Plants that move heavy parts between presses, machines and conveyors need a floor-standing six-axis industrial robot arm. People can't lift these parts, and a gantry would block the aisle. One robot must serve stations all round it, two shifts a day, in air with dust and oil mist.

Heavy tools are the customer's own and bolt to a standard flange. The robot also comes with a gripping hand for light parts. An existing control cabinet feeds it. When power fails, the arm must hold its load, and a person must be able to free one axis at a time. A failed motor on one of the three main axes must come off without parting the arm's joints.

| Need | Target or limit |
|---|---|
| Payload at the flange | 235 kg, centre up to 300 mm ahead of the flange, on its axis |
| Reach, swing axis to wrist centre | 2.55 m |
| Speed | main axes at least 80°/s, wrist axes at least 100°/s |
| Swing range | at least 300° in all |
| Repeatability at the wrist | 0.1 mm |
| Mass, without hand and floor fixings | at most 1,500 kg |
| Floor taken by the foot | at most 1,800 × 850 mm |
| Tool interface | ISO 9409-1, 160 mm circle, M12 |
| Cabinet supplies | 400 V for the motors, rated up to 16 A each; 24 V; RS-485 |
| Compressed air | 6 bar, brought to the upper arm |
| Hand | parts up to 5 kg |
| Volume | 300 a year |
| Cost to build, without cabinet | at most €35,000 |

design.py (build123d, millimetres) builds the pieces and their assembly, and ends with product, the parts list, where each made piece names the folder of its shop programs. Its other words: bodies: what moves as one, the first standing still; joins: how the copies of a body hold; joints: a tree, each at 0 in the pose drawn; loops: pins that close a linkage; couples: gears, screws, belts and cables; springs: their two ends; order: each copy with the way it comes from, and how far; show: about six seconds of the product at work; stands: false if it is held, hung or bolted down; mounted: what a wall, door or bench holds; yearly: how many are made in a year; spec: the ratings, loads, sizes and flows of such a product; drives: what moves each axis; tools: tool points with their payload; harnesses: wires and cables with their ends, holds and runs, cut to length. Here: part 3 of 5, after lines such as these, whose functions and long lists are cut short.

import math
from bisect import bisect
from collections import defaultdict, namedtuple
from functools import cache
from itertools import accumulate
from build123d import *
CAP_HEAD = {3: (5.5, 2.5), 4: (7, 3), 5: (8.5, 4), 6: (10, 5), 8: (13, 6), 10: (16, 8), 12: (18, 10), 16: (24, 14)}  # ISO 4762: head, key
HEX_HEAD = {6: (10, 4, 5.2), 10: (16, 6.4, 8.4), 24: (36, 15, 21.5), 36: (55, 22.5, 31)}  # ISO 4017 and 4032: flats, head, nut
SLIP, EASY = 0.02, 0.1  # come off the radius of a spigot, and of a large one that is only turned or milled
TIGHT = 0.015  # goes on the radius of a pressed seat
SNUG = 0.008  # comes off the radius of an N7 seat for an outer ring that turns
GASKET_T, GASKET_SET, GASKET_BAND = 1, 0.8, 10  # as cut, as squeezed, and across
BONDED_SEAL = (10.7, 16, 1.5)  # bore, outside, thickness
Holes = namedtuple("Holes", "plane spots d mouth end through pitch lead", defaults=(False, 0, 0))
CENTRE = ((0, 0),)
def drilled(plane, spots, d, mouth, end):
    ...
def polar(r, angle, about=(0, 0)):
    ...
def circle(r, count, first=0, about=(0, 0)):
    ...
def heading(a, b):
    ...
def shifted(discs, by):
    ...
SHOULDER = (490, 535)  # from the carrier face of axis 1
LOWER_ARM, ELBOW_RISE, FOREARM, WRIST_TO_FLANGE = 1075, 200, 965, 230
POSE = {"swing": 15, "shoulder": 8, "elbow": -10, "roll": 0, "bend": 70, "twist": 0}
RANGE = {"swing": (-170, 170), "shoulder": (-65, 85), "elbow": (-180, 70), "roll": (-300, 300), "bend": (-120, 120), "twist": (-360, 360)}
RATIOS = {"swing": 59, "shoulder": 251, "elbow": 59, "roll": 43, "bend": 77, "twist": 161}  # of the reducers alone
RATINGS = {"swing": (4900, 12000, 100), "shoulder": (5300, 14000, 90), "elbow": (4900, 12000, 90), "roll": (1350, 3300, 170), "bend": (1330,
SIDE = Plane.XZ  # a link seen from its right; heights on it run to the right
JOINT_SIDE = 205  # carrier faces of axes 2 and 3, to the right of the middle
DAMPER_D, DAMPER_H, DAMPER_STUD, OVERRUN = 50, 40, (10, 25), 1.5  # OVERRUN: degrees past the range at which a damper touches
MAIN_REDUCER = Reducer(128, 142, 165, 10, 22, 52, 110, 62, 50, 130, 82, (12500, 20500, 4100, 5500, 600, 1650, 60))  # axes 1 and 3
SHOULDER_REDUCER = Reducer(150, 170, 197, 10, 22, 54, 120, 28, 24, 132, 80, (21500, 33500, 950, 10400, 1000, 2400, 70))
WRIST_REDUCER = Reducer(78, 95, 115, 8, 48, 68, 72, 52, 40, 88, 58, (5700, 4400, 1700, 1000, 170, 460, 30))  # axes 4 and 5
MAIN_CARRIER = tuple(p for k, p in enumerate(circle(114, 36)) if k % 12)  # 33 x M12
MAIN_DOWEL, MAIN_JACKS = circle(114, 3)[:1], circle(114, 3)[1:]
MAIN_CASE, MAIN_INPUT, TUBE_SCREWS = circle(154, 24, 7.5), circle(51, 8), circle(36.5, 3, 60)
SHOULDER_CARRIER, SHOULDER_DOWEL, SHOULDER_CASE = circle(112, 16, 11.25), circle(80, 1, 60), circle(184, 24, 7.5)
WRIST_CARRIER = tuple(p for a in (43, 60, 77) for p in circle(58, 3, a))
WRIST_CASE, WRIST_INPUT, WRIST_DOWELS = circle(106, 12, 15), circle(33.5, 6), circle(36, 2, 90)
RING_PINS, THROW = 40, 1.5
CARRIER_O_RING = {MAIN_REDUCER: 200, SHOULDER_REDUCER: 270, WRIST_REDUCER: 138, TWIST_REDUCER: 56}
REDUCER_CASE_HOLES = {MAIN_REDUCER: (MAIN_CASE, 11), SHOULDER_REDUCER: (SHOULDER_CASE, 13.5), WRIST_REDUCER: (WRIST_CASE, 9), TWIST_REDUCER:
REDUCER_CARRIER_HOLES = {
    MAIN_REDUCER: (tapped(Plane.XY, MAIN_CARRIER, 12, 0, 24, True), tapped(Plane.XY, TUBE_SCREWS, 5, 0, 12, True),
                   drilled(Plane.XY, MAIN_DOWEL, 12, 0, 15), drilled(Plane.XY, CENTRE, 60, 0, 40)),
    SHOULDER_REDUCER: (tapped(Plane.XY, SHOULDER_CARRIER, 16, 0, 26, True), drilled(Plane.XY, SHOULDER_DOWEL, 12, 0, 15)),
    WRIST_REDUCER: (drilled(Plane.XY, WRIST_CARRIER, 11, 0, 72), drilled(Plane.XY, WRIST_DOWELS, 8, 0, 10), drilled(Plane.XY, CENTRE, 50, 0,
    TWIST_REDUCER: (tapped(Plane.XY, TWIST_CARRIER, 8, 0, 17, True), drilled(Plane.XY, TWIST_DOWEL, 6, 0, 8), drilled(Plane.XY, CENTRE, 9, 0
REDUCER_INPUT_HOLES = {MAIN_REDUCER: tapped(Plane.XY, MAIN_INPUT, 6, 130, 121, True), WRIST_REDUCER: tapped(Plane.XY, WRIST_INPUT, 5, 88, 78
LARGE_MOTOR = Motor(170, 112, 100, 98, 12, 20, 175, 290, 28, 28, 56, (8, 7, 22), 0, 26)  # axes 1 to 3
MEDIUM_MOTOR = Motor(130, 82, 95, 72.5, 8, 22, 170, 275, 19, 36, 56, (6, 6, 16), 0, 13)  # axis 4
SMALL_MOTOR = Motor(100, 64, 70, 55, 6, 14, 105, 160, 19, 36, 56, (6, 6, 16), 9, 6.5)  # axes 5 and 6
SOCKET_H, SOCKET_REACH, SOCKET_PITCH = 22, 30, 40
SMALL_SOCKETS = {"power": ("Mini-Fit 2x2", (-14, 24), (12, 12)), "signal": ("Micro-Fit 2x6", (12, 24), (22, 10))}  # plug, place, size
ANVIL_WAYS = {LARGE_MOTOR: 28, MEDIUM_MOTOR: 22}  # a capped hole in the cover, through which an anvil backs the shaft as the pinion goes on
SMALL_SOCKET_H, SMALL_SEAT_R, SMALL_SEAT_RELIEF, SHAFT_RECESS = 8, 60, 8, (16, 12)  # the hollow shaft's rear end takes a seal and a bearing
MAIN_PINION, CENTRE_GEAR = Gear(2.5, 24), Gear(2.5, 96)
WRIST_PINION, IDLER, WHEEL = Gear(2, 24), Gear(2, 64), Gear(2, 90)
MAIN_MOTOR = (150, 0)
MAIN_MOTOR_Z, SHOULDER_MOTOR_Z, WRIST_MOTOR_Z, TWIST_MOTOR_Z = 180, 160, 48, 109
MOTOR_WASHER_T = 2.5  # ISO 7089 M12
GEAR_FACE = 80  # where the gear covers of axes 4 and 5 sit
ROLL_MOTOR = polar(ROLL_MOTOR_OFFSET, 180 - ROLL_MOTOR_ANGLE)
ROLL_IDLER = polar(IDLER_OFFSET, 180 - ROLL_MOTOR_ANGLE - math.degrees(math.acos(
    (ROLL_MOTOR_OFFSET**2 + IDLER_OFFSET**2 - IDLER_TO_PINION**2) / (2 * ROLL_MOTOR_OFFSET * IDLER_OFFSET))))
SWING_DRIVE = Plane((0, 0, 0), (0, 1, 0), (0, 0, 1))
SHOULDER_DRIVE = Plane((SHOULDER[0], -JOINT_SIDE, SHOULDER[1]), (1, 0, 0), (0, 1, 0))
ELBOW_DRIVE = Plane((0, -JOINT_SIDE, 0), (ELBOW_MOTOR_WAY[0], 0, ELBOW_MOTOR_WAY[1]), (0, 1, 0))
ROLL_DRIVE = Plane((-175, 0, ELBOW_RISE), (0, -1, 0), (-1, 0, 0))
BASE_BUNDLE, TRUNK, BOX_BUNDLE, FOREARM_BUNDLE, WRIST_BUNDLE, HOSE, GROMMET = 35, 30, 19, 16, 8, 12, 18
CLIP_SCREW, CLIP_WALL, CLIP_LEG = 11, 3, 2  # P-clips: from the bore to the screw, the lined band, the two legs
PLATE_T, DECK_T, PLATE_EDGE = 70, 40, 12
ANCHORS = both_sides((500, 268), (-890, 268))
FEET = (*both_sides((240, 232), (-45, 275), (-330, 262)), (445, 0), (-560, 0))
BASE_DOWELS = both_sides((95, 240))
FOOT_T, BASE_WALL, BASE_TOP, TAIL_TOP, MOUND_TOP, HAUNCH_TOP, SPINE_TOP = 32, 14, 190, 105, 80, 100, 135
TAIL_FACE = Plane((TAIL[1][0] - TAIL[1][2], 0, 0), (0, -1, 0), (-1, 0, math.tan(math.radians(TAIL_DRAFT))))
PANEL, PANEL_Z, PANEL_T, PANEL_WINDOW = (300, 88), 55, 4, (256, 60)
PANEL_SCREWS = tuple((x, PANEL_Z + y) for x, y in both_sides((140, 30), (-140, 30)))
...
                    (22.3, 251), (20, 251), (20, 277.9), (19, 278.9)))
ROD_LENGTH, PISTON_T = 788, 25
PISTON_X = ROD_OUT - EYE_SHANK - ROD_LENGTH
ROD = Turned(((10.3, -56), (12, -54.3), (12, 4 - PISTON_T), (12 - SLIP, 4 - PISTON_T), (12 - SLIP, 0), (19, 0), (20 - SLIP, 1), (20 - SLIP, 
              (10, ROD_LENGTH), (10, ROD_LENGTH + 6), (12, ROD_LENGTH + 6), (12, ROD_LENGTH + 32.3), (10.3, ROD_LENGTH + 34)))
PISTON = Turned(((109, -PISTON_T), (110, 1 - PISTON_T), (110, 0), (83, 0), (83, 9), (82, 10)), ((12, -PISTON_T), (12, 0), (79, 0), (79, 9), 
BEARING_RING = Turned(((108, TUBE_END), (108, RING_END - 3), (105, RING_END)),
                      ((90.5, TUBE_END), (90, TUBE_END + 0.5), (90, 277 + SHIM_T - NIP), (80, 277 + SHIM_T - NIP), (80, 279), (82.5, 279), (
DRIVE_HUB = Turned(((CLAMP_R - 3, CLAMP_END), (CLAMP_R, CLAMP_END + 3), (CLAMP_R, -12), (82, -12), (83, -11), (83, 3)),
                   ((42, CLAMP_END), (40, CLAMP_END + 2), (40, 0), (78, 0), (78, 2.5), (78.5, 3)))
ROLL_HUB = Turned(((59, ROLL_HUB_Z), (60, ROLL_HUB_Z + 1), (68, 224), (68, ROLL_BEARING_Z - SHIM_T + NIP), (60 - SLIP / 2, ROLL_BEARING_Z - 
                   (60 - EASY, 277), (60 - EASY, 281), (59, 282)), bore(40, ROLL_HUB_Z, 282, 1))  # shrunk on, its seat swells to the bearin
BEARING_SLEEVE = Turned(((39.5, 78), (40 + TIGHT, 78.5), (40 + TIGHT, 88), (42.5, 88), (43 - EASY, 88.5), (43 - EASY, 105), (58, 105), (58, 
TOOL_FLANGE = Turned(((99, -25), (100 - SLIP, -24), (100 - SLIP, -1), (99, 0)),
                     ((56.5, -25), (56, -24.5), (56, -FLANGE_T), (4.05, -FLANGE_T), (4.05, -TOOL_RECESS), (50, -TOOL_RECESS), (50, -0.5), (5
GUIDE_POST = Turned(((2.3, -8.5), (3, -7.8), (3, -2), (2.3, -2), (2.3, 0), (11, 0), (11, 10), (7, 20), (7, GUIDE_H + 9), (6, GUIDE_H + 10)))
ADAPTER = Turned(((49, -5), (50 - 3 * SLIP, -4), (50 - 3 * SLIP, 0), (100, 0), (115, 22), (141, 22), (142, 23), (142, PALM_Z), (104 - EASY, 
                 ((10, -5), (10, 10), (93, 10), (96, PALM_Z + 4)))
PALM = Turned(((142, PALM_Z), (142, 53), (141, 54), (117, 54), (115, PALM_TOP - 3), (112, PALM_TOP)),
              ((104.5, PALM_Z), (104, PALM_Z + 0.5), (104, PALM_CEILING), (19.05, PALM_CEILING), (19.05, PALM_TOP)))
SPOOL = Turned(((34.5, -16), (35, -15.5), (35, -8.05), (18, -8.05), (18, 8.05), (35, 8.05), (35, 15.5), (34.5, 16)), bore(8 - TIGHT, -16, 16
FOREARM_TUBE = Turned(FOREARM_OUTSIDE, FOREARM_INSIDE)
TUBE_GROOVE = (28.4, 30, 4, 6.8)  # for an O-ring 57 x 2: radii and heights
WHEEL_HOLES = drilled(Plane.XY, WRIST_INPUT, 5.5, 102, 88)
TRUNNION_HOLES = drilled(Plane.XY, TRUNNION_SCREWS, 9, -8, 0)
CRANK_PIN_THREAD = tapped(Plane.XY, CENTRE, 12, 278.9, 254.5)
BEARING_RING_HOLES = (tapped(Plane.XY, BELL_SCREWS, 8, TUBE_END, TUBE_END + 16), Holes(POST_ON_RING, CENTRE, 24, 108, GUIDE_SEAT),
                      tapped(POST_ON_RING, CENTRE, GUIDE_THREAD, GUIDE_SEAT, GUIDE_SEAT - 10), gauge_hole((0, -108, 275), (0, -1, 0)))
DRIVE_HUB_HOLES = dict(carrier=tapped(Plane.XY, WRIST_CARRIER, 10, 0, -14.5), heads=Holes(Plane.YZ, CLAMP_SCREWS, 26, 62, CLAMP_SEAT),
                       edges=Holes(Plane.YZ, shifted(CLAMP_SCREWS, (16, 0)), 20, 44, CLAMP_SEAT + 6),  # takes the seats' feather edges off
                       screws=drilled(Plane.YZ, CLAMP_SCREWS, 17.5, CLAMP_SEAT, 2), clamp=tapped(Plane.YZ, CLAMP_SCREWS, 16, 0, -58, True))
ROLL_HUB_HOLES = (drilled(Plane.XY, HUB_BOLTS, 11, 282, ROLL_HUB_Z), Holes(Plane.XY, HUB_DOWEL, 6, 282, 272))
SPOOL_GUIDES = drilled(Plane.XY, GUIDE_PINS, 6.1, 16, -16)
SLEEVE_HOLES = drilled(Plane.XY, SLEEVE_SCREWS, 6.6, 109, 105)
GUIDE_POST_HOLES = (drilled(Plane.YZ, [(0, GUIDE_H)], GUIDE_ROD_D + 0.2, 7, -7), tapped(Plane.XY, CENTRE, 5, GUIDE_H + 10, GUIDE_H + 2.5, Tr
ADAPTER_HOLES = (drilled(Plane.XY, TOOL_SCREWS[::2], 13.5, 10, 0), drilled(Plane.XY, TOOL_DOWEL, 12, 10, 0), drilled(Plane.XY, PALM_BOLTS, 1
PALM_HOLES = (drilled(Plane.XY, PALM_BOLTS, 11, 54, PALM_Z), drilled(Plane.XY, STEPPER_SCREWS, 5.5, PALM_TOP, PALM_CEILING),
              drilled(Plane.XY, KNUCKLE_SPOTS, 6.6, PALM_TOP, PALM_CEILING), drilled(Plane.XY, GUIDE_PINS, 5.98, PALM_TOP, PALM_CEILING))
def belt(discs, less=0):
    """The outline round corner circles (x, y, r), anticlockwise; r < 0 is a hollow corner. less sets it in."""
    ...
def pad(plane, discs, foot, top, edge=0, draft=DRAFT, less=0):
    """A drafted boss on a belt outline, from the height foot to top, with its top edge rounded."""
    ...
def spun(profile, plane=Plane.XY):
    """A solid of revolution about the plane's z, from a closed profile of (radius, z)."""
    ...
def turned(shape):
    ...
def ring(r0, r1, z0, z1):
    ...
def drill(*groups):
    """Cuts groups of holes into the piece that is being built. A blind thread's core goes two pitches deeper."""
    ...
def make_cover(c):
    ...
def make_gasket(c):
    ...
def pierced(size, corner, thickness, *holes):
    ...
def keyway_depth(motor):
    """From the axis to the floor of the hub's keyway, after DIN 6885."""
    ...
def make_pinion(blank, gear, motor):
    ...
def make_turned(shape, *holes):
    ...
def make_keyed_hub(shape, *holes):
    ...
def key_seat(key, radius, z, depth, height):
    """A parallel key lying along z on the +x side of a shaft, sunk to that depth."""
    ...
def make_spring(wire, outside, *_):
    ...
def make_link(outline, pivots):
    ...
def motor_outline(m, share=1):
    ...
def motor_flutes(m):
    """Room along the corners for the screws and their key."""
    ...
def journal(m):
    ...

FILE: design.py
def make_motor_case(m):
    with BuildPart() as case:
        with BuildSketch():
            Rectangle(m.side, m.side)
            Circle(m.corner, mode=Mode.INTERSECT)
        extrude(amount=m.flange)
        extrude(Pos(0, 0, m.flange) * motor_outline(m), m.stack - m.flange)
        add(ring(0, m.pilot / 2 - SLIP, -4, 0))
        j = journal(m)
        add(spun([(0, -4), (j + 0.1, -4), (j + 0.1, 2), (j + 12, 2), (j + 12, m.flange + 3), (0.42 * m.side, m.flange + 3), (0.42 * m.side, m.stack), (0, m.stack)]), mode=Mode.SUBTRACT)
        add(ring(m.pilot / 2 + 1, m.pilot / 2 + 3.8, -1, 1.6), mode=Mode.SUBTRACT)  # O-ring groove
        drill(drilled(Plane.XY, circle(m.circle, 4, 45), {6: 6.6, 8: 9, 12: 13.5}[m.screw], 0, m.flange), motor_flutes(m))
    return case.part


def make_motor_stator(m):
    return ring(0.25 * m.side, 0.42 * m.side, m.flange + 3, m.stack)


def make_motor_rotor(m):
    j, drum, inside = journal(m), 0.24 * m.side, m.bore / 2
    with BuildPart() as rotor:
        add(spun([(inside, -m.tip), (m.shaft / 2 - 0.5, -m.tip), (m.shaft / 2, 0.5 - m.tip), (m.shaft / 2, -m.shoulder), (j, -m.shoulder), (j, 14), (j + 3, 14),
                  (j + 3, m.flange + 12), (drum, m.flange + 12), (drum, m.stack - 10), (j + 3, m.stack - 10), (j + 3, m.stack), (j, m.stack), (j, m.length - 6), (inside, m.length - 6)]))
        add(make_motor_key(m), mode=Mode.SUBTRACT)
        if m.bore:
            drill(Holes(Plane.XY, CENTRE, SHAFT_RECESS[0] - 2 * SNUG, m.length - 6, m.length - 6 - SHAFT_RECESS[1]))
    return rotor.part


def make_motor_key(m):
    return key_seat(m.key, m.shaft / 2, -(m.tip + m.shoulder) / 2, m.key[1] / 2 + 0.5, m.key[1])


def make_motor_bearing(m):
    return ring(journal(m) + 0.03, journal(m) + 12, 0, 12)


def make_motor_brake(m):
    return ring(journal(m) + 0.5, 0.35 * m.side, m.stack + 15, m.stack + 0.68 * (m.length - m.stack))


def make_motor_resolver(m):
    return ring(journal(m) + 0.5, journal(m) + 13, m.length - 16, m.length - 4)


def make_motor_cover(m):
    j = journal(m)
    with BuildPart() as cover:
        extrude(Pos(0, 0, m.stack) * motor_outline(m, 0.875 if m is SMALL_MOTOR else 0.95), m.length - m.stack)
        fillet(cover.edges().group_by(Axis.Z)[-1], 0.06 * m.side)
        drill(motor_flutes(m))
        add(spun([(0, m.stack), (j + 12, m.stack), (j + 12, m.stack + 12), (j + 6, m.stack + 12), (j + 6, m.stack + 15), (0.35 * m.side, m.stack + 15),
                  (0.35 * m.side, m.length - 4), (0, m.length - 4)]), mode=Mode.SUBTRACT)
        if m is SMALL_MOTOR:
            for _, spot, size in SMALL_SOCKETS.values():
                with Locations((*spot, m.length + SMALL_SOCKET_H / 2)):
                    Box(*size, SMALL_SOCKET_H)
            drill(drilled(Plane.XY, CENTRE, SHAFT_RECESS[0] + 1, m.length, m.length - 4), MOTOR_CLIP_THREAD)
        else:
            drill(Holes(Plane.XY, CENTRE, ANVIL_WAYS[m], m.length, m.length - 4, lead=1))
    return cover.part


def make_motor_socket():
    """An angled M23 socket: it stands on z = 0, and its mouth looks along +x."""
    with BuildPart() as socket:
        Box(28, 28, 12, align=(Align.CENTER, Align.CENTER, Align.MIN))
        add(pad(Plane.YZ, [(0, SOCKET_H, 13)], SOCKET_REACH, -13, 6, draft=0))
    return socket.part


# Bought: reducers

def reducer_levels(r):
    """Heights of the front bearing, the two discs and the rear bearing, the width of a bearing and of a disc, and the bearings' bore radius."""
    return 0.23 * r.back, 0.4 * r.back, 0.6 * r.back, 0.8 * r.back, 0.16 * r.back, 0.19 * r.back, 0.88 * r.hub


def reducer_posts(r, play=0):
    with BuildSketch() as posts:
        with PolarLocations(0, 3, 60):
            add(Face(belt([(*polar(r.crank, -17), 0.13 * r.crank + play), (r.crank, 0, 0.14 * r.crank + play), (*polar(r.crank, 17), 0.13 * r.crank + play)])))
    return posts.sketch


def spigot_groove(r):
    """Height of the O-ring that seals the case in its housing."""
    return r.flange_from - 8 if r is WRIST_REDUCER else r.flange_to + 8


def make_reducer_case(r):
    front, first, second, rear, width, disc, _ = reducer_levels(r)
    inside, spigot = r.hub + 4, r.body - SLIP
    with BuildPart() as case:
        add(spun([(inside, r.nose), (spigot - 1, r.nose), (spigot, r.nose + 1), (spigot, r.flange_from), (r.flange, r.flange_from), (r.flange, r.flange_to),
                  (spigot, r.flange_to), (spigot, r.back - 1), (spigot - 1, r.back), (inside, r.back)]))
        with BuildSketch(Plane.XY.offset(front + width)):
            with PolarLocations(inside, RING_PINS):
                Circle(0.03 * r.hub)
        extrude(amount=rear - front - width)
        spots, d = REDUCER_CASE_HOLES[r]
        drill(drilled(Plane.XY, spots, d, r.flange_from, r.flange_to))
        add(ring(r.body - 2.4, r.body + 1, spigot_groove(r) - 2, spigot_groove(r) + 2), mode=Mode.SUBTRACT)
    return case.part


def make_reducer_carrier(r):
    front, first, second, rear, width, disc, seat = reducer_levels(r)
    with BuildPart() as carrier:
        add(spun([(0, 0), (r.hub - 1, 0), (r.hub - SLIP, 1), (r.hub - SLIP, front - 0.05), (seat, front - 0.05), (seat, front + width), (0, front + width)]))
        add(spun([(0, rear), (seat, rear), (seat, rear + width + 0.05), (seat + 4, rear + width + 0.05), (seat + 4, r.back), (0, r.back)]))
        extrude(Pos(0, 0, front) * reducer_posts(r), rear - front, dir=(0, 0, 1))
        drill(drilled(Plane.XY, circle(r.crank, 3), 0.24 * r.crank, r.back, front), drilled(Plane.XY, CENTRE, 2 * r.sun + 0.1, r.back, front), *REDUCER_CARRIER_HOLES[r])
        if r in CARRIER_O_RING:
            add(ring(CARRIER_O_RING[r] / 2, CARRIER_O_RING[r] / 2 + 4, -1, 2.4), mode=Mode.SUBTRACT)
    return carrier.part


def make_reducer_disc(r):
    lobes, steps = RING_PINS - 1, 4
    with BuildPart() as disc:
        with BuildSketch():
            with BuildLine():
                crest = r.hub + 3.6 - 0.03 * r.hub - THROW
                Spline(*[polar(crest - THROW * (1 - math.cos(math.tau * k / steps)), 360 * k / (lobes * steps)) for k in range(lobes * steps)], periodic=True)
            make_face()
            Circle(r.sun + 4, mode=Mode.SUBTRACT)
            add(reducer_posts(r, THROW + 0.5), mode=Mode.SUBTRACT)
            with PolarLocations(r.crank, 3):
                Circle(0.2 * r.crank, mode=Mode.SUBTRACT)
        extrude(amount=reducer_levels(r)[5])
    return disc.part


def make_reducer_crank(r):
    """With its two eccentrics, half a turn apart, and its planet gear."""
    front, first, second, _, _, disc, _ = reducer_levels(r)
    with BuildPart() as crank:
        add(ring(0, 0.12 * r.crank, front, r.back + 2))
        add(ring(0, r.crank - r.sun - 0.5, r.back + 2, r.back + 10))
        add([Pos(side * THROW, 0) * ring(0, 0.2 * r.crank, z, z + disc) for side, z in ((1, first), (-1, second))])
    return crank.part


def make_reducer_bearing(r):
    *_, width, _, seat = reducer_levels(r)
    return ring(seat + 0.03, r.hub + 4, 0, width)


def make_reducer_seal(r):
    return make_shaft_seal(2 * r.hub, 2 * r.hub + 8, 7, 0.13)

def make_reducer_input(r):
    with BuildPart() as sun:
        add(ring(r.bore / 2, r.sun, reducer_levels(r)[0] + 0.1, r.top))
        if r is WRIST_REDUCER:
            add(ring(r.bore / 2, r.sun + 2, reducer_levels(r)[1], reducer_levels(r)[3] - 0.1))  # collar in front of the carrier's rear plate
        if r is MAIN_REDUCER:
            add(ring(r.bore / 2, 58 - SLIP, r.back + 10.2, r.top))
        if r in REDUCER_INPUT_HOLES:
            drill(REDUCER_INPUT_HOLES[r])
        else:
            motor = LARGE_MOTOR if r is SHOULDER_REDUCER else SMALL_MOTOR
            Box(keyway_depth(motor), motor.key[0], 4 * r.top, align=(Align.MIN, Align.CENTER, Align.CENTER), mode=Mode.SUBTRACT)
    return sun.part


# Bought: bearings, seals, fasteners and fittings

def make_inner_ring(d, outside, width):
    return ring(d / 2, (0.68 * d + 0.32 * outside) / 2, 0, width)


def make_outer_ring(d, outside, width):
    return ring((0.68 * d + 0.32 * outside) / 2 + 0.05, outside / 2, 0, width)


def make_shaft_seal(d, outside, width, squeeze=0):
    r, h = d / 2, (outside - d) / 2
    return spun([(r + a * h, b * width) for a, b in ((1, 0), (1, 1), (0.75, 1), (0.72, 0.3), (0.2, 0.3), (0.2, 0.95), (0.1, 0.95), (-squeeze, 0.72), (0.1, 0))])


def make_o_ring(d, cord):
    with BuildPart() as seal:
        Torus((d + cord) / 2, cord / 2)
    return seal.part


def make_bonded_seal(d, outside, thickness):
    return ring(d / 2, outside / 2, 0, thickness)


def make_circlip(outer, thickness, width, lug, gap, hole):
    """A bore circlip, sprung into a groove of that radius; it thins toward its lugs."""
    reach, across = outer - lug + hole, gap / 2 + hole
    turn = math.degrees(math.asin(across / reach))
    with BuildPart() as circlip:
        with BuildSketch() as flat:
            Circle(outer + width)
            with Locations((0, -0.2 * width)):
                Circle(outer - 0.8 * width, mode=Mode.SUBTRACT)
            with Locations(Rot(0, 0, turn) * Pos(-gap / 4, -outer)):
                Rectangle(2 * hole + gap / 2, 2 * lug)
            mirror(about=Plane.YZ)
            Circle(outer, mode=Mode.INTERSECT)
            Rectangle(gap, 2 * outer, align=(Align.CENTER, Align.MAX), mode=Mode.SUBTRACT)
            fillet(flat.vertices(), 0.2 * width)
            with Locations(polar(reach, turn - 90), polar(reach, -turn - 90)):
                Circle(hole / 2, mode=Mode.SUBTRACT)
        extrude(amount=thickness)
    return circlip.part


def make_bush(d, outside, length, flange=0):
    with BuildPart() as bush:
        add(ring(d / 2 + 0.02, outside / 2, -length, 0))
        if flange:
            add(ring(d / 2 + 0.02, flange / 2, 0, 2))
    return bush.part


def hexagon(flats, z0, z1):
    with BuildPart() as prism:
        with BuildSketch(Plane.XY.offset(z0)):
            RegularPolygon(flats / 2, 6, major_radius=False)
        extrude(amount=z1 - z0)
    return prism.part


def shank(d, length):
    return spun([(0, -length), (d / 2 - 0.5, -length), (d / 2, 0.5 - length), (d / 2, 0), (0, 0)])


def socket_screw(d, length, head, height, key, edge):
    with BuildPart() as screw:
        add(shank(d, length))
        add(spun([(0, 0), (head / 2, 0), (head / 2, height - edge), (head / 2 - edge, height), (0, height)]))
        add(hexagon(key, 0.45 * height, height), mode=Mode.SUBTRACT)
    return screw.part


def make_cap_screw(d, length):
    return socket_screw(d, length, CAP_HEAD[d][0], d, CAP_HEAD[d][1], 0.1 * d)


def hex_head(flats, height):
    with BuildPart() as head:
        add(hexagon(flats, 0, height))
        add(spun([(0, 0), (0.6 * flats, 0), (0.6 * flats, 0.8 * height), (0.48 * flats, height), (0, height)]), mode=Mode.INTERSECT)
    return head.part


def make_hex_bolt(d, length):
    with BuildPart() as bolt:
        add([shank(d, length), hex_head(*HEX_HEAD[d][:2])])
    return bolt.part


def make_lock_nut(d):
    flats, _, height = HEX_HEAD[d]
    with BuildPart() as nut:
        add([hex_head(flats, height), spun([(0, height), (0.47 * flats, height), (0.4 * flats, height + 0.3 * d), (0, height + 0.3 * d)])])
        Hole(d / 2)
    return nut.part


def make_dowel(d, length):
    return spun([(0, 0), (0.4 * d, 0), (d / 2, 0.1 * d), (d / 2, length - 0.1 * d), (0.4 * d, length), (0, length)])


def make_diamond_pin(d, length):
    """Round and tight in its seat, below z = 0; above, only two lands are left, on the y axis, with a slip fit."""
    with BuildPart() as pin:
        add(Pos(0, 0, -length / 2) * make_dowel(d + 2 * TIGHT, length))
        with BuildSketch(mode=Mode.PRIVATE) as head:
            Polygon((0.42 * d, 0), (0, 0.62 * d), (-0.42 * d, 0), (0, -0.62 * d), align=None)
            Circle(d / 2 - SLIP, mode=Mode.INTERSECT)
        with BuildSketch():
            Circle(d)
            add(head.sketch, mode=Mode.SUBTRACT)
        extrude(amount=length, mode=Mode.SUBTRACT)
    return pin.part


def make_standoff(stud):
    with BuildPart() as standoff:
        add(hexagon(5.5, 0, STANDOFF))
        drill(drilled(Plane.XY, CENTRE, 3, STANDOFF, 3 if stud else 0))
        if stud:
            add(shank(3, stud))
    return standoff.part


def make_clip(d):
    """A rubber-lined P-clip on z = 0; the bundle runs along x."""
    with BuildPart() as clip:
        add(pad(Plane.YZ, [(0, d / 2 + CLIP_WALL, d / 2 + CLIP_WALL - 0.2)], -8, 8, draft=0))
        add(pad(Plane.XY, [(0, 7, 7.5), (0, d / 2 + CLIP_SCREW, 7.5)], 0, CLIP_LEG, draft=0))
        drill(drilled(Plane.YZ, [(0, d / 2 + CLIP_WALL)], d, -8, 8), drilled(Plane.XY, [(0, d / 2 + CLIP_SCREW)], 6.4, 0, CLIP_LEG))
    return clip.part


def make_end_cap(d, width):
    """A steel cup in rubber, which closes a bore."""
    return spun([(0, 0), (d / 2, 0), (d / 2, width), (d / 2 - 1.5, width), (d / 2 - 1.5, 1.5), (0, 1.5)])


def make_grommet(bundle, hole):
    """Split rubber, which grips the bundle when it is pressed in."""
    return spun([(bundle / 2, 0), (hole.d / 2, 0), (hole.d / 2, GROMMET), (bundle / 2 + 3, GROMMET), (bundle / 2, GROMMET - 4)])


def make_damper():
    """A polyurethane buffer bonded to a steel plate with a stud."""
    with BuildPart() as damper:
        add([shank(*DAMPER_STUD), pad(Plane.XY, [(0, 0, DAMPER_D / 2)], 0, DAMPER_H, 4, draft=0)])
    return damper.part


def make_eye_bolt():
    with BuildPart() as bolt:
        add([shank(10, 17), spun([(0, 0), (12.5, 0), (12.5, 4), (8, 9), (0, 9)])])
        with Locations(Plane.XZ * Pos(0, 23)):
            Torus(17.5, 5)
    return bolt.part


def make_power_socket():
    with BuildPart() as socket:
        add(pierced((140, 43), 4, 4, (shifted(POWER_SCREWS, [-v for v in POWER_SOCKET]), 4.5)))
        add([pierced((118, 43), 5, 28), Pos(0, 0, -12) * pierced((110, 34), 3, 12)])
        add(Pos(0, 0, 14) * pierced((110, 35), 3, 14), mode=Mode.SUBTRACT)
        drill(Holes(Plane.XY, tuple((8 * k - 4 * (count - 1), y) for y, count in ((-12, 12), (-4, 11), (4, 11), (12, 12)) for k in range(count)), 3, 14, 4))
    return socket.part


def make_bulkhead(d, out, passage):
    """A round socket or hose union with its collar outside the plate."""
    with BuildPart() as fitting:
        add([hexagon(d + 4, 0, 5), ring(0, d / 2 - 1, 5, out), ring(0, d / 2, -14, 0)])
        drill(drilled(Plane.XY, CENTRE, d - 8, out, 8))
        if passage:
            Hole(4)
    return fitting.part


def make_bulkhead_nut(d):
    with BuildPart() as nut:
        add(hexagon(d + 5, 0, 5))
        Hole(d / 2)
    return nut.part


def make_air_elbow():
    """The hose goes in along -x."""
    with BuildPart() as elbow:
        add([shank(16, 10), hexagon(20, 0, 6), pad(Plane.XY, [(0, 0, 9)], 6, 22, draft=0), pad(Plane.YZ, [(0, ELBOW_FITTING[1], 11)], ELBOW_FITTING[0], -11, 6, draft=0)])
        drill(drilled(Plane.XY, CENTRE, 9, -10, ELBOW_FITTING[1]), drilled(Plane.YZ, [(0, ELBOW_FITTING[1])], 8, ELBOW_FITTING[0], -5))
    return elbow.part


def make_air_coupling():
    with BuildPart() as coupling:
        add([shank(16, 10), hexagon(22, 0, 10), pad(Plane.XY, [(0, 0, 12)], 10, 42, 2, draft=0)])
        drill(drilled(Plane.XY, CENTRE, 9, -10, 15), drilled(Plane.XY, CENTRE, 12, 42, 22))
    return coupling.part


def make_stepper():
    with BuildPart() as motor:
        add(Pos(0, 0, -56) * pierced((56.4, 56.4), 4, 56))
        add(ring(0, 19, 0, 1.6))
        drill(STEPPER_THREADS, drilled(Plane.XY, CENTRE, 10.2, 1.6, -20))
    return motor.part


def make_lead_nut():
    return spun([(5.04, -16), (8, -16), (8, 16), (12, 16), (12, 19), (5.04, 19)])


def make_lead_screw():
    return spun([(0, -19.8), (5, -19.8), (5, 87), (4, 88), (0, 88)])


# Pieces that are one of the families above, by their own sizes

def make_forearm_tube():
    return make_turned(FOREARM_TUBE, *FOREARM_HOLES.values())


def make_tail_cover():
    return make_cover(TAIL_COVER)


def make_hub_cover():
    return make_cover(HUB_COVER)


def make_hood():
    return make_cover(HOOD)


def make_bend_gear_cover():
    return make_cover(BEND_COVER)


def make_cable_cover():
    return make_cover(CABLE_COVER)


def make_motor_cap():
    return make_cover(MOTOR_CAP)


def make_main_pinion():
    return make_pinion(MAIN_PINION_BLANK, MAIN_PINION, LARGE_MOTOR)


def make_wrist_pinion():
    return make_pinion(WRIST_PINION_BLANK, WRIST_PINION, SMALL_MOTOR)


def make_crank_pin():
    return make_turned(CRANK_PIN, CRANK_PIN_THREAD)


def make_trunnion():
    return make_turned(TRUNNION_PIN, TRUNNION_HOLES)


def make_idler_pin():
    return make_turned(IDLER_PIN)


def make_drive_hub():
    with BuildPart() as hub:
        add(make_keyed_hub(DRIVE_HUB, *DRIVE_HUB_HOLES.values()))
        with BuildSketch(Plane.XY.offset(CROSS_SLIT[0])):
            SlotArc(Edge.make_circle(CROSS_SLIT_PATH[0], start_angle=CROSS_SLIT_PATH[1], end_angle=sum(CROSS_SLIT_PATH[1:])), CROSS_SLIT_D)
        extrude(amount=CROSS_SLIT[1] - CROSS_SLIT[0], mode=Mode.SUBTRACT)
        with BuildSketch(SIDE):
            with Locations((0, CLAMP_END)):
                SlotCenterToCenter(2 * (CROSS_SLIT[0] - CLAMP_END), CLAMP_SLIT, rotation=90)
        extrude(amount=-CLAMP_R, mode=Mode.SUBTRACT)
    return hub.part


def make_inner_shim():
    return ring(*INNER_SHIM, 0, SHIM_T)


def make_outer_shim():
    return ring(*OUTER_SHIM, 0, SHIM_T)


def make_roll_hub():
    return make_keyed_hub(ROLL_HUB, *ROLL_HUB_HOLES)


def make_piston_rod():
    return make_turned(ROD)


def make_tool_flange():
    return make_turned(TOOL_FLANGE, *FLANGE_HOLES.values())


def make_roll_tube():
    return make_turned(ROLL_TUBE)


def make_bearing_sleeve():
    return make_turned(BEARING_SLEEVE, SLEEVE_HOLES)


def make_piston():
    return make_turned(PISTON)


def make_bearing_ring():
    return make_turned(BEARING_RING, *BEARING_RING_HOLES)


def make_guide_post():
    return make_turned(GUIDE_POST, *GUIDE_POST_HOLES)


def make_stop_pin():
    with BuildPart() as pin:
        add(turned(STOP_PIN))
        add(ring(*STOP_PIN_GROOVE), mode=Mode.SUBTRACT)
    return pin.part


def make_outer_spring():
    return make_spring(*SPRINGS["outer"])


def make_inner_spring():
    return make_spring(*SPRINGS["inner"])


def make_hand_adapter():
    return make_turned(ADAPTER, *ADAPTER_HOLES)


def make_palm():
    return make_turned(PALM, *PALM_HOLES)


def make_inner_link():
    return make_link(INNER_LINK, (INNER_ROOT, INNER_TIP))


def make_outer_link():
    return make_link(OUTER_LINK, (OUTER_ROOT, OUTER_TIP))


def make_spool():
    return make_turned(SPOOL, SPOOL_GUIDES)


def make_bend_gear_gasket():
    return make_gasket(BEND_COVER)


def make_cable_cover_gasket():
    return make_gasket(CABLE_COVER)


def make_motor_cap_gasket():
    return make_gasket(MOTOR_CAP)



DECK_AT = Pos(0, 0, PLATE_T) * Rot(0, 0, 180)
BASE_AT = DECK_AT * Pos(0, 0, DECK_T)
CARRIER_AT = BASE_AT * Pos(0, 0, BASE_TOP + PEDESTAL_H - 5)
FRAME_AT = CARRIER_AT * Rot(0, 0, POSE["swing"])
ARM_AT = FRAME_AT * Pos(SHOULDER[0], 0, SHOULDER[1]) * Rot(0, POSE["shoulder"], 0)
ELBOW_AT = ARM_AT * Pos(0, 0, LOWER_ARM) * Rot(0, POSE["elbow"], 0)
FOREARM_AT = ELBOW_AT * TUBE_LINE.location * Pos(0, 0, COLLAR)
WRIST_AT = ELBOW_AT * Pos(FOREARM, 0, ELBOW_RISE)
TILT_AT = WRIST_AT * Rot(0, POSE["bend"], 0)
HAND_AT = TILT_AT * Pos(WRIST_TO_FLANGE, 0, 0) * Rot(0, 90, 0)
BALANCER_AT = FRAME_AT * Pos(TRUNNION[0], -BALANCER_SIDE, TRUNNION[1]) * Rot(0, -heading(TRUNNION, CRANK_POSED), 0)
FLIP = Rot(180, 0, 0)

# Dowels (m6), bushes and shaft seals are sold oversize for their seats, and are drawn at their nominal sizes
places, bodies = defaultdict(list), defaultdict(list)
joins, joints, couples, loops, drives, sockets, clips = [], [], [], [], [], {}, {}


def point(frame, *p):
    return [round(v, 3) for v in (frame * Pos(*(p or (0, 0, 0)))).position]


def direction(frame, *d):
    return [round(v, 6) for v in (frame * Pos(*(d or (0, 0, 1)))).position - frame.position]


def on(frame, plane, z=0, spot=(0, 0)):
    return frame * plane.location * Pos(*spot, z)


def fit(body, name, *where):
    """Places copies of a piece on a body, and gives their names."""
    copies = [f"{name}-{len(places[name]) + k + 1}" for k in range(len(where))]
    places[name] += where
    bodies[body] += copies
    return copies


def put(copies, frame=None, travel=0, into=None, how="press"):
    """A step of assembly: the copies come along the frame's z, from the side that the sign of travel gives."""
    joins.extend([copy, into, how] for copy in copies if into)
    return {"put": copies, **({"from": direction(frame, 0, 0, math.copysign(1, travel)), "travel": abs(travel)} if travel else {})}


def place(body, name, frame, travel, spots=CENTRE, z=0, into=None, how="press"):
    return put(fit(body, name, *[frame * Pos(x, y, z) for x, y in spots]), frame, travel, into, how)


def clocking(body, size, frame, travel, spots, z, into):
    """Beside a spigot on the frame's axis a pin only sets the angle, so it is a diamond pin with its lands across the radius; z is its middle"""
    seats = [frame * Pos(*spot, z) * Rot(0, 0, heading((0, 0), spot)) * (FLIP if travel < 0 else Pos()) for spot in spots]
    return put(fit(body, f"Diamond pin {size}", *seats), frame, travel, into)


def screw_in(body, name, frame, spots, z, way=1, travel=60):
    """Screws whose heads bear at the height z, on the side that way gives."""
    return put(fit(body, name, *[frame * Pos(x, y, z) * (FLIP if way < 0 else Pos()) for x, y in spots]), frame, way * travel)


def washered(body, frame, spots, z):
    """A main motor's screws, each on a washer."""
    return [place(body, "Washer M12", frame, 20, spots, z), screw_in(body, "Screw M12x35", frame, spots, z + MOTOR_WASHER_T)]


def sealed(body, screw, frame, spots, z, travel=60):
    """Screws whose heads stand in oil, each on a bonded seal."""
    return [place(body, "Bonded seal M10", frame, 40, spots, z), screw_in(body, screw, frame, spots, z + BONDED_SEAL[2], travel=travel)]


def reach_in(body, name, frame, spots, z, way, travel, reach):
    """The same under an overhang: each comes in from the side first."""
    return [{**screw_in(body, name, frame, [spot], z, way, 0), "path": [direction(frame, 0, 0, way * travel), direction(frame, *polar(reach, heading((0, 0), spot)), 0)]}
            for spot in spots]


def group(name, steps, frame, travel):
    return [{"group": name, "steps": steps}, put(["@" + name], frame, travel)]


def last(name):
    return f"{name}-{len(places[name])}"


def hinge(name, parent, child, frame, *axis, **more):
    if name in RANGE:
        more["range"] = [end - POSE[name] for end in RANGE[name]]
    joints.append({"name": name, "type": "hinge", "on": parent, "moves": child, "at": point(frame), "axis": direction(frame, *axis), **more})


def bearing(name, inner, outer, frame, travel):
    """inner, outer: each ring's body and the copy that it is pressed on, if any."""
    rings = [fit(body, f"{name} {side} ring", frame)[0] for side, (body, _) in (("inner", inner), ("outer", outer))]
    joins.extend([copy, seat, "press"] for copy, (_, seat) in zip(rings, (inner, outer)) if seat)
    return put(rings, frame, travel)


def reducer(name, r, axis, ratio, case, carrier, input_body):
    """case, carrier: the body and the place of each."""
    (case_body, case_at), (carrier_body, carrier_at) = case, carrier
    front, first, second, rear, *_ = reducer_levels(r)
    copies = [*fit(case_body, f"{name} case", case_at), *fit(carrier_body, f"{name} carrier", carrier_at), *fit(input_body, f"{name} input", case_at),
              *fit(carrier_body, f"{name} disc", carrier_at * Pos(THROW, 0, first), carrier_at * Pos(-THROW, 0, second)),
              *fit(carrier_body, f"{name} crank", *[carrier_at * Pos(x, y) for x, y in circle(r.crank, 3)]),
              *fit(case_body, f"{name} bearing", case_at * Pos(0, 0, front), case_at * Pos(0, 0, rear)), *fit(case_body, f"{name} seal", case_at * Pos(0, 0, r.nose))]
    hinge(input_body, case_body, input_body, case_at * Pos(0, 0, r.top))
    couples.append({"follows": input_body, "drive": axis, "ratio": ratio, "between": [copies[2], copies[1]], "unit": True})
    return [put(copies), place(case_body, f"O-ring {2 * r.body - 5}x3", case_at, -60 if r is WRIST_REDUCER else 90, z=spigot_groove(r))]


def motor(name, m, axis, body, frame, phase=0, socket=None):
    """socket: the side of the motor on which its two sockets stand, and how far their mouths are turned from the flange, in degrees."""
    copies = [*fit(body, f"{name} case", frame), *fit(f"{axis} rotor", f"{name} rotor", frame * Rot(0, 0, phase)),
              *fit(body, f"{name} bearing", frame * Pos(0, 0, 2), frame * Pos(0, 0, m.stack))]
    for part in ("stator", "brake", "resolver", "cover"):
        copies += fit(body, f"{name} {part}", frame)
    if socket:
        side, turn = socket
        middle = frame * Rot(0, 0, side) * Pos(0.95 * (m.side - 4) / 2, 0, m.stack + 20 if turn == 180 else m.length - 50) * Rot(0, 90, 0) * Rot(0, 0, turn)
        for use, plug, way in (("power", "M23 6", turn), ("signal", "M23 12", -turn)):
            seat = middle * Pos(0, math.copysign(SOCKET_PITCH / 2, way))
            copies += fit(body, f"{name} socket", seat)
            sockets[f"{axis} {use}"] = {"on": copies[-1], "by": plug, "keyed": "turned inserts", "at": point(seat, SOCKET_REACH, 0, SOCKET_H), "out": direction(seat, 1, 0, 0)}
    else:
        for use, (plug, spot, _) in SMALL_SOCKETS.items():
            sockets[f"{axis} {use}"] = {"on": copies[-1], "by": plug, "at": point(frame, *spot, m.length + SMALL_SOCKET_H), "out": direction(frame), "row": direction(frame, 1, 0, 0)}
    rated, peak, speed = RATINGS[axis]
    drives.append({"joint": axis, "by": copies[:2], "rated": rated, "peak": peak, "speed": speed, "brake": True})
    return copies


def meshing(gear, centre, other, other_centre, other_phase):
    """The angle at which a gear's teeth lie in the other's gaps."""
    way = heading(other_centre, centre)
    return way + 180 - 180 / gear.teeth + (way - other_phase) * other.teeth / gear.teeth


def capped(name, m, body, frame):
    """Closes the anvil's way in a motor's cover."""
    return [put(fit(body, f"End cap {ANVIL_WAYS[m]}", frame * Pos(0, 0, m.length - 1) * FLIP), frame, 20, last(f"{name} cover"))] if m in ANVIL_WAYS else []


def geared_motor(name, m, axis, body, frame, phase, socket, pinion, travel):
    """A motor with the O-ring under its flange. Its keyed pinion is pressed on with the shaft's rear end on an anvil, so that the bearings take no force."""
    rotor, shaft = f"{axis} rotor", frame * Rot(0, 0, phase)
    hinge(rotor, body, rotor, frame)
    return group(f"{axis} motor", [
        put(motor(name, m, axis, body, frame, phase, socket)), place(body, f"O-ring {m.pilot + 2}x2", frame, -80, z=0.8),
        put(fit(rotor, f"Motor key {m.key[0]}", shaft), shaft * Rot(0, 90, 0), 20), place(rotor, pinion, shaft, -40, into=last(f"{name} rotor")),
        *capped(name, m, body, frame)], frame, travel)


def clip(name, body, frame, at, way, d, z, up, screw):
    """A P-clip on the face at height z, and its screw."""
    seat = frame * Pos(*at, z) * Rot(0, 0, way) * Rot(0, 180 * (up < 0), 0)
    steps = [place(body, f"Clip {d}", seat, 8), screw_in(body, screw, seat, [(0, d / 2 + CLIP_SCREW)], CLIP_LEG, travel=20)]
    clips[name] = {"by": last(f"Clip {d}"), "at": point(seat, 0, 0, d / 2 + CLIP_WALL), "along": direction(seat, 1, 0, 0)}
    return steps


def grommet(name, body, piece, frame, into, *path):
    """It is laid round the harness, and then pressed home."""
    clips[name] = {"by": f"{piece}-1", "after": f"{piece}-1", "at": point(frame, 0, 0, GROMMET / 2), "along": direction(frame)}
    return {**place(body, piece, frame, 0, into=into), "path": [direction(frame, *move) for move in path]}


def hollow_drive(axis, body, housing, holes, drive, parent, carrier, bundle, socket):
    """Axes 1 and 3: reducer, cable tube, centre gear, bearing, seal, motor and cable bracket go into the housing."""
    r, gear, top = MAIN_REDUCER, f"{axis} gear", MAIN_MOTOR_Z
    motor_at, leg = drive * Pos(*MAIN_MOTOR, top), on(drive * Pos(0, 0, top), SIDE)
    steps = [
        put(fit(body, "Tube seal", drive * Pos(0, 0, 177) * FLIP), drive, -200, housing),
        *group(f"{axis} reducer", [
            *reducer("Main reducer", r, axis, -RATIOS[axis], (body, drive), (parent, carrier), gear),
            *group(f"{axis} tube", [place(parent, "Cable tube", carrier, 0), place(parent, "O-ring 57x2", carrier, 190, z=sum(TUBE_GROOVE[2:]) / 2)], carrier, -200),
            screw_in(parent, "Screw M5x16", carrier, TUBE_SCREWS, -5, -1),
            place(gear, "Centre gear", drive, 70), screw_in(gear, "Screw M6x25", drive, MAIN_INPUT, 148),
            bearing("Thin bearing", (gear, last("Centre gear")), (body, housing), drive * Pos(0, 0, 156), 40)], drive, -220),
        screw_in(body, "Screw M10x45", drive, MAIN_CASE, r.flange_from, -1),
        *geared_motor("Main motor", LARGE_MOTOR, axis, body, motor_at, meshing(MAIN_PINION, MAIN_MOTOR, CENTRE_GEAR, (0, 0), 0), socket, "Main pinion", 100),
        *washered(body, drive, holes["motor_screws"].spots, top + LARGE_MOTOR.flange),
        screw_in(body, "Oil plug", drive, holes["oil"].spots, holes["oil"].mouth, travel=30),
        *group(f"{axis} bracket", [place(body, "Cable bracket", drive, 0, z=top),
                                   *clip(axis, body, leg, ((BASE_BUNDLE - bundle) / 2, BRACKET_CLIP_Z), -90, bundle, BRACKET_LEG, -1, "Screw M6x16"),
                                   screw_in(body, "Clip nut", leg, BRACKET_CLIP_HOLE.spots, BRACKET_CLIP_HOLE.end, travel=20)], drive, 60),
        screw_in(body, "Screw M6x12", drive, BRACKET_SCREWS, top + BRACKET_T),
        place(parent, "O-ring 200x3", carrier, -30, z=1.2)]
    couples.append({"follows": f"{axis} rotor", "drive": gear, "ratio": -CENTRE_GEAR.teeth / MAIN_PINION.teeth, "between": [last("Main pinion"), last("Centre gear")]})
    return steps


def gear_train(axis, body, drive, name, m, motor_spot, idler_spot, socket, motor_screw):
    """Axes 4 and 5: motor, idler and wheel."""
    wheel, idler = f"{axis} wheel", f"{axis} idler"
    idler_phase = meshing(IDLER, idler_spot, WHEEL, (0, 0), 0)
    pin = drive * Pos(*idler_spot)
    hinge(idler, body, idler, pin * Pos(0, 0, 94))
    steps = [
        *geared_motor(name, m, axis, body, drive * Pos(*motor_spot, WRIST_MOTOR_Z) * FLIP, -meshing(WRIST_PINION, motor_spot, IDLER, idler_spot, idler_phase), socket, "Wrist pinion", 300),
        screw_in(body, motor_screw, drive, circle(m.circle, 4, 45, motor_spot), WRIST_MOTOR_Z - m.flange, -1, m.length + 20),
        place(wheel, "Wheel", drive, 60), screw_in(wheel, "Screw M5x20", drive, WRIST_INPUT, WHEEL_HOLES.mouth), place(body, "Idler pin", pin, 40),
        *group(idler, [place(idler, "Idler", pin * Rot(0, 0, idler_phase), 0), bearing("Idler bearing", (body, None), (idler, last("Idler")), pin * Pos(0, 0, 88), 30),
                       place(idler, "Idler circlip", pin, 20, z=IDLER_GROOVE[2], into=last("Idler"), how="snap")], pin, 40),
        place(body, "Idler washer", pin, 20, z=100), screw_in(body, "Idler screw", pin, CENTRE, 102)]
    couples.append({"follows": idler, "drive": wheel, "ratio": -WHEEL.teeth / IDLER.teeth, "between": [last("Idler"), last("Wheel")]})
    couples.append({"follows": f"{axis} rotor", "drive": idler, "ratio": IDLER.teeth / WRIST_PINION.teeth, "between": [last("Wrist pinion"), last("Idler")]})
    return steps


def build_base():
    """Axis 1 is built from the frame downward, and then set on the floor plate."""
    floor, pedestal, panel = DECK_AT * Pos(0, 0, -PLATE_T), BASE_AT * Pos(0, 0, BASE_TOP), on(BASE_AT, TAIL_FACE)
    hinge("swing", "base", "frame", CARRIER_AT * Pos(0, 0, 60))
    return [
        place("base", "Floor plate", floor, 0), place("base", "Anchor washer", DECK_AT, 30, ANCHORS), screw_in("base", "Anchor bolt", DECK_AT, ANCHORS, 8, travel=100),
        place("base", "Dowel 20x100", DECK_AT, 50, BASE_DOWELS, -28, "Floor plate-1"), place("base", "Deck", DECK_AT, 100),
        *group("turntable", [
            place("frame", "Frame", FRAME_AT, 0),
            *hollow_drive("swing", "frame", "Frame-1", FRAME_HOLES, on(FRAME_AT, SWING_DRIVE), "base", CARRIER_AT, BASE_BUNDLE, (-90, -90)),
            screw_in("frame", "Oil plug", on(FRAME_AT, SIDE), [SUMP], FRAME_HOLES["sump"].mouth, -1),
            screw_in("frame", "Stop pin", FRAME_AT, FRAME_HOLES["stop"].spots, STOP_BOSS_Z, -1, 100),
            screw_in("frame", "Stop screw", on(FRAME_AT, Plane.YZ), FRAME_HOLES["stop_screw"].spots, STOP_CIRCLE + STOP_PIN_GROOVE[0] + 25),
            *group("pedestal", [place("base", "Pedestal", pedestal, 0), clocking("base", "12x30", CARRIER_AT, 40, MAIN_DOWEL, 0, "Pedestal-1"),
                                clocking("base", "12x30", pedestal, -40, MAIN_DOWEL, -5, "Pedestal-1")], pedestal, -120),
            place("base", "Base", BASE_AT, -200),
            screw_in("base", "Screw M12x140", BASE_AT, MAIN_CARRIER, BASE_HOLES["heads"].end, -1, 320)], BASE_AT, 100),
        *reach_in("base", "Washer M24", BASE_AT, FEET, FOOT_T, 1, 100, 400), *reach_in("base", "Foot bolt", BASE_AT, FEET, FOOT_T + 4, 1, 190, 400),
        *group("connector plate", [
            place("base", "Connector plate", panel, 0), place("base", "Power socket", panel, 40, [POWER_SOCKET], PANEL_T),
            screw_in("base", "Screw M4x8", panel, POWER_SCREWS, PANEL_T + 4),
            place("base", "Signal socket", panel, 40, [SIGNAL_SOCKET], PANEL_T), place("base", "Signal socket nut", panel, -30, [SIGNAL_SOCKET], -5),
            place("base", "Air inlet", panel, 40, [AIR_INLET], PANEL_T), place("base", "Air inlet nut", panel, -30, [AIR_INLET], -5)], panel, 60),
        screw_in("base", "Screw M6x12", panel, PANEL_SCREWS, PANEL_T),
        *clip("base", "base", BASE_AT, *BASE_CLIP, BASE_BUNDLE, FOOT_T + 2, 1, "Screw M6x12"),
        *earth("base", BASE_EARTH_AT)]


def earth(body, seat):
    """A serrated washer and a screw, with the earth wire's ring between them."""
    return [place(body, "Earth lock washer", seat, 20), screw_in(body, "Earth screw", seat, CENTRE, 1.5)]

def build_shoulder():
    drive, output, side = on(FRAME_AT, SHOULDER_DRIVE), on(ARM_AT, SHOULDER_OUTPUT), on(ARM_AT, SIDE)
    motor_at = drive * Pos(0, 0, SHOULDER_MOTOR_Z)
    hinge("shoulder", "frame", "lower arm", drive * Pos(0, 0, 60))
    return [
        *group("shoulder reducer", reducer("Shoulder reducer", SHOULDER_REDUCER, "shoulder", RATIOS["shoulder"], ("frame", drive), ("lower arm", output), "shoulder rotor"), drive, -200),
        screw_in("frame", "Screw M12x50", drive, SHOULDER_CASE, SHOULDER_REDUCER.flange_from, -1),
        *group("shoulder motor", [put(motor("Shoulder motor", LARGE_MOTOR, "shoulder", "frame", motor_at, socket=(90, 90))),
                                  place("frame", "O-ring 102x2", motor_at, -80, z=0.8), put(fit("shoulder rotor", "Motor key 8", motor_at), motor_at * Rot(0, 90, 0), 20),
                                  *capped("Shoulder motor", LARGE_MOTOR, "frame", motor_at)], drive, 100),
        *washered("frame", motor_at, FRAME_HOLES["shoulder_motor_screws"].spots, LARGE_MOTOR.flange),
        screw_in("frame", "Oil plug", drive, SHOULDER_OIL, FRAME_HOLES["shoulder_oil"].mouth),
        place("frame", "Shoulder ring", motor_at, 320), screw_in("frame", "Screw M6x20", motor_at, RING_SCREWS, RING[2]),
        *(step for name, at in zip(("web", "ear"), FRAME_CLIPS) for step in clip(name, "frame", on(FRAME_AT, SIDE), *at, TRUNK, WEB_BACK, 1, "Screw M6x16")),
        place("lower arm", "O-ring 270x3", output, -30, z=1.2),
        *group("lower arm", [
            place("lower arm", "Lower arm", ARM_AT, 0), place("lower arm", "Crank pin", side, -100, [CRANK], into="Lower arm-1"),
            *(clocking("lower arm", "12x30", on(ARM_AT, h.plane), 40, h.spots, h.mouth, "Lower arm-1") for h in (ARM_HOLES["lower_dowel"], ARM_HOLES["upper_dowel"])),
            *(place("lower arm", "Damper", on(ARM_AT, thread.plane), 40) for thread in DAMPER_THREADS),
            *clip("arm", "lower arm", side, *ARM_CLIP, TRUNK, ARM_CLIP_SEAT, -1, "Screw M6x12"), *earth("lower arm", ARM_EARTH_AT)], output, -150),
        screw_in("lower arm", "Screw M16x50", output, SHOULDER_CARRIER, JOINT_SIDE - ARM_PARTING, -1, 170)]


def build_balancer():
    """Closed in a press, hung on the crank pin with its piston jacked, and swung down between the cheeks."""
    line, across, crank = on(BALANCER_AT, Plane.YZ), on(BALANCER_AT, SIDE), on(BALANCER_AT, SIDE, spot=(ROD_OUT, 0))
    piston, half = PISTON_X, EYE_BEARING_W / 2
    cap, pivot = line * Pos(0, 0, BALANCER_REAR) * FLIP, on(FRAME_AT, SIDE, spot=TRUNNION)
    hinge("balancer", "frame", "balancer", across)
    joints.append({"name": "balancer rod", "type": "slide", "on": "balancer", "moves": "balancer rod", "at": point(line, 0, 0, 150), "axis": direction(line), "range": ROD_TRAVEL})
    loops.append({"between": ["balancer rod", "lower arm"], "at": point(crank), "axis": direction(crank)})
    steps = group("balancer", [
        place("balancer", "Balancer housing", BALANCER_AT, 0),
        place("balancer", "Rod bush", line, 100, z=146, into="Balancer housing-1"), place("balancer", "Rod bush", line, 60, z=188, into="Balancer housing-1"),
        *(place("balancer", "Trunnion bush", side, 40, z=BALANCER_HALF, into="Balancer housing-1") for side in (across, across * FLIP)),
        *(screw_in("balancer", "Oil plug", across, [BALANCER_BOSS], 136 * way, way) for way in (1, -1)),
        place("balancer", "Outer spring", line, -660, z=PISTON_X), place("balancer", "Inner spring", line, -660, z=PISTON_X),
        *group("piston", [place("balancer rod", "Piston rod", line, 0, z=piston), place("balancer rod", "Piston", line, -80, z=piston),
                          screw_in("balancer rod", "Piston nut", line, CENTRE, piston - PISTON_T, -1)], line, -850),
        place("balancer", "Balancer cap", cap, 60), screw_in("balancer", "Screw M10x45", cap, BALANCER_SCREWS, 30),
        *group("rod eye", [place("balancer rod", "Rod eye", crank, 0),
                           bearing("Crank bearing", ("lower arm", None), ("balancer rod", "Rod eye-1"), crank * Pos(0, 0, -half), 50)], line, 50)], crank, 400)
    steps[-1]["turn"] = {"at": point(crank), "axis": direction(crank), "angle": -45}
    steps += [place("lower arm", "Crank washer", crank, 30, z=half), screw_in("lower arm", "Screw M12x25", crank, CENTRE, half + 4)]
    for seat in (pivot * Pos(0, 0, NEAR_CHEEK_FACE), pivot * Pos(0, 0, FAR_CHEEK_FACE) * FLIP):
        steps += [place("frame", "Trunnion", seat, -130), screw_in("frame", "Screw M8x20", seat, TRUNNION_SCREWS, -8, -1)]
    return steps


def build_elbow():
    output, roll, side = on(ARM_AT, ELBOW_OUTPUT), on(ELBOW_AT, ROLL_DRIVE), on(ELBOW_AT, SIDE)
    face, cover = roll * Pos(0, 0, GEAR_FACE), roll * Pos(0, 0, GEAR_FACE + GASKET_SET)
    hinge("elbow", "lower arm", "upper arm", output * Pos(0, 0, 60))
    hinge("roll", "upper arm", "wrist", FOREARM_AT * Pos(0, 0, ROLL_BEARING_Z))
    return [
        *group("upper arm", [
            place("upper arm", "Elbow housing", ELBOW_AT, 0),
            *hollow_drive("elbow", "upper arm", "Elbow housing-1", ELBOW_HOLES, on(ELBOW_AT, ELBOW_DRIVE), "lower arm", output, TRUNK, (90, 90)),
            *group("roll reducer", [
                *reducer("Roll reducer", WRIST_REDUCER, "roll", -RATIOS["roll"], ("upper arm", roll), ("wrist", roll), "roll wheel"),
                place("wrist", "Roll tube", roll, -140, into="Roll reducer carrier-1"), place("wrist", "Drive hub", roll, -30),
                *sealed("wrist", "Screw M10x85", roll, WRIST_CARRIER, WRIST_REDUCER.back, 100)], roll, 250),
            screw_in("upper arm", "Screw M8x35", roll, WRIST_CASE, WRIST_REDUCER.flange_to),
            *gear_train("roll", "upper arm", roll, "Roll motor", MEDIUM_MOTOR, ROLL_MOTOR, ROLL_IDLER, (90, 180), "Screw M8x35"),
            place("upper arm", "Dowel 6x16", face, 30, GEAR_CASE_DOWELS, -10, "Elbow housing-1"),
            place("upper arm", "Roll gear gasket", face, 70), place("upper arm", "Roll gear cover", cover, 70),
            screw_in("upper arm", "Screw M6x45", cover, GEAR_CASE_SCREWS, ROLL_COVER_HOLES["heads"].end),
            put(fit("upper arm", "Roll tube seal", cover * Pos(0, 0, GEAR_COVER_H - 1.5) * FLIP), cover, 30, "Roll gear cover-1"),
            screw_in("upper arm", "Oil plug", cover, ROLL_COVER_HOLES["oil"].spots, GEAR_COVER_H),
            screw_in("upper arm", "Air coupling", cover, [AIR_OUTLET], GEAR_COVER_H), place("upper arm", "Air elbow", AIR_ELBOW_AT, 20),
            *clip("side", "upper arm", side, *SIDE_CLIP, FOREARM_BUNDLE, -SIDE_CLIP_SEAT, -1, "Screw M6x12"),
            *clip("top front", "upper arm", side, *TOP_CLIPS[0], FOREARM_BUNDLE, -FIN_T, -1, "Screw M6x16"),
            *clip("top rear", "upper arm", side, *TOP_CLIPS[1], FOREARM_BUNDLE, -FIN_T, -1, "Screw M6x16")], output, 200),
        screw_in("lower arm", "Screw M12x50", output, MAIN_CARRIER, JOINT_SIDE - ARM_PARTING, -1, 170),
        clocking("upper arm", "8x20", FOREARM_AT, 30, COLLAR_DOWEL, 0, "Elbow housing-1"), place("upper arm", "Forearm tube", FOREARM_AT, 320),
        *reach_in("upper arm", "Screw M10x35", FOREARM_AT, COLLAR_SCREWS, 16, 1, 45, 70)]
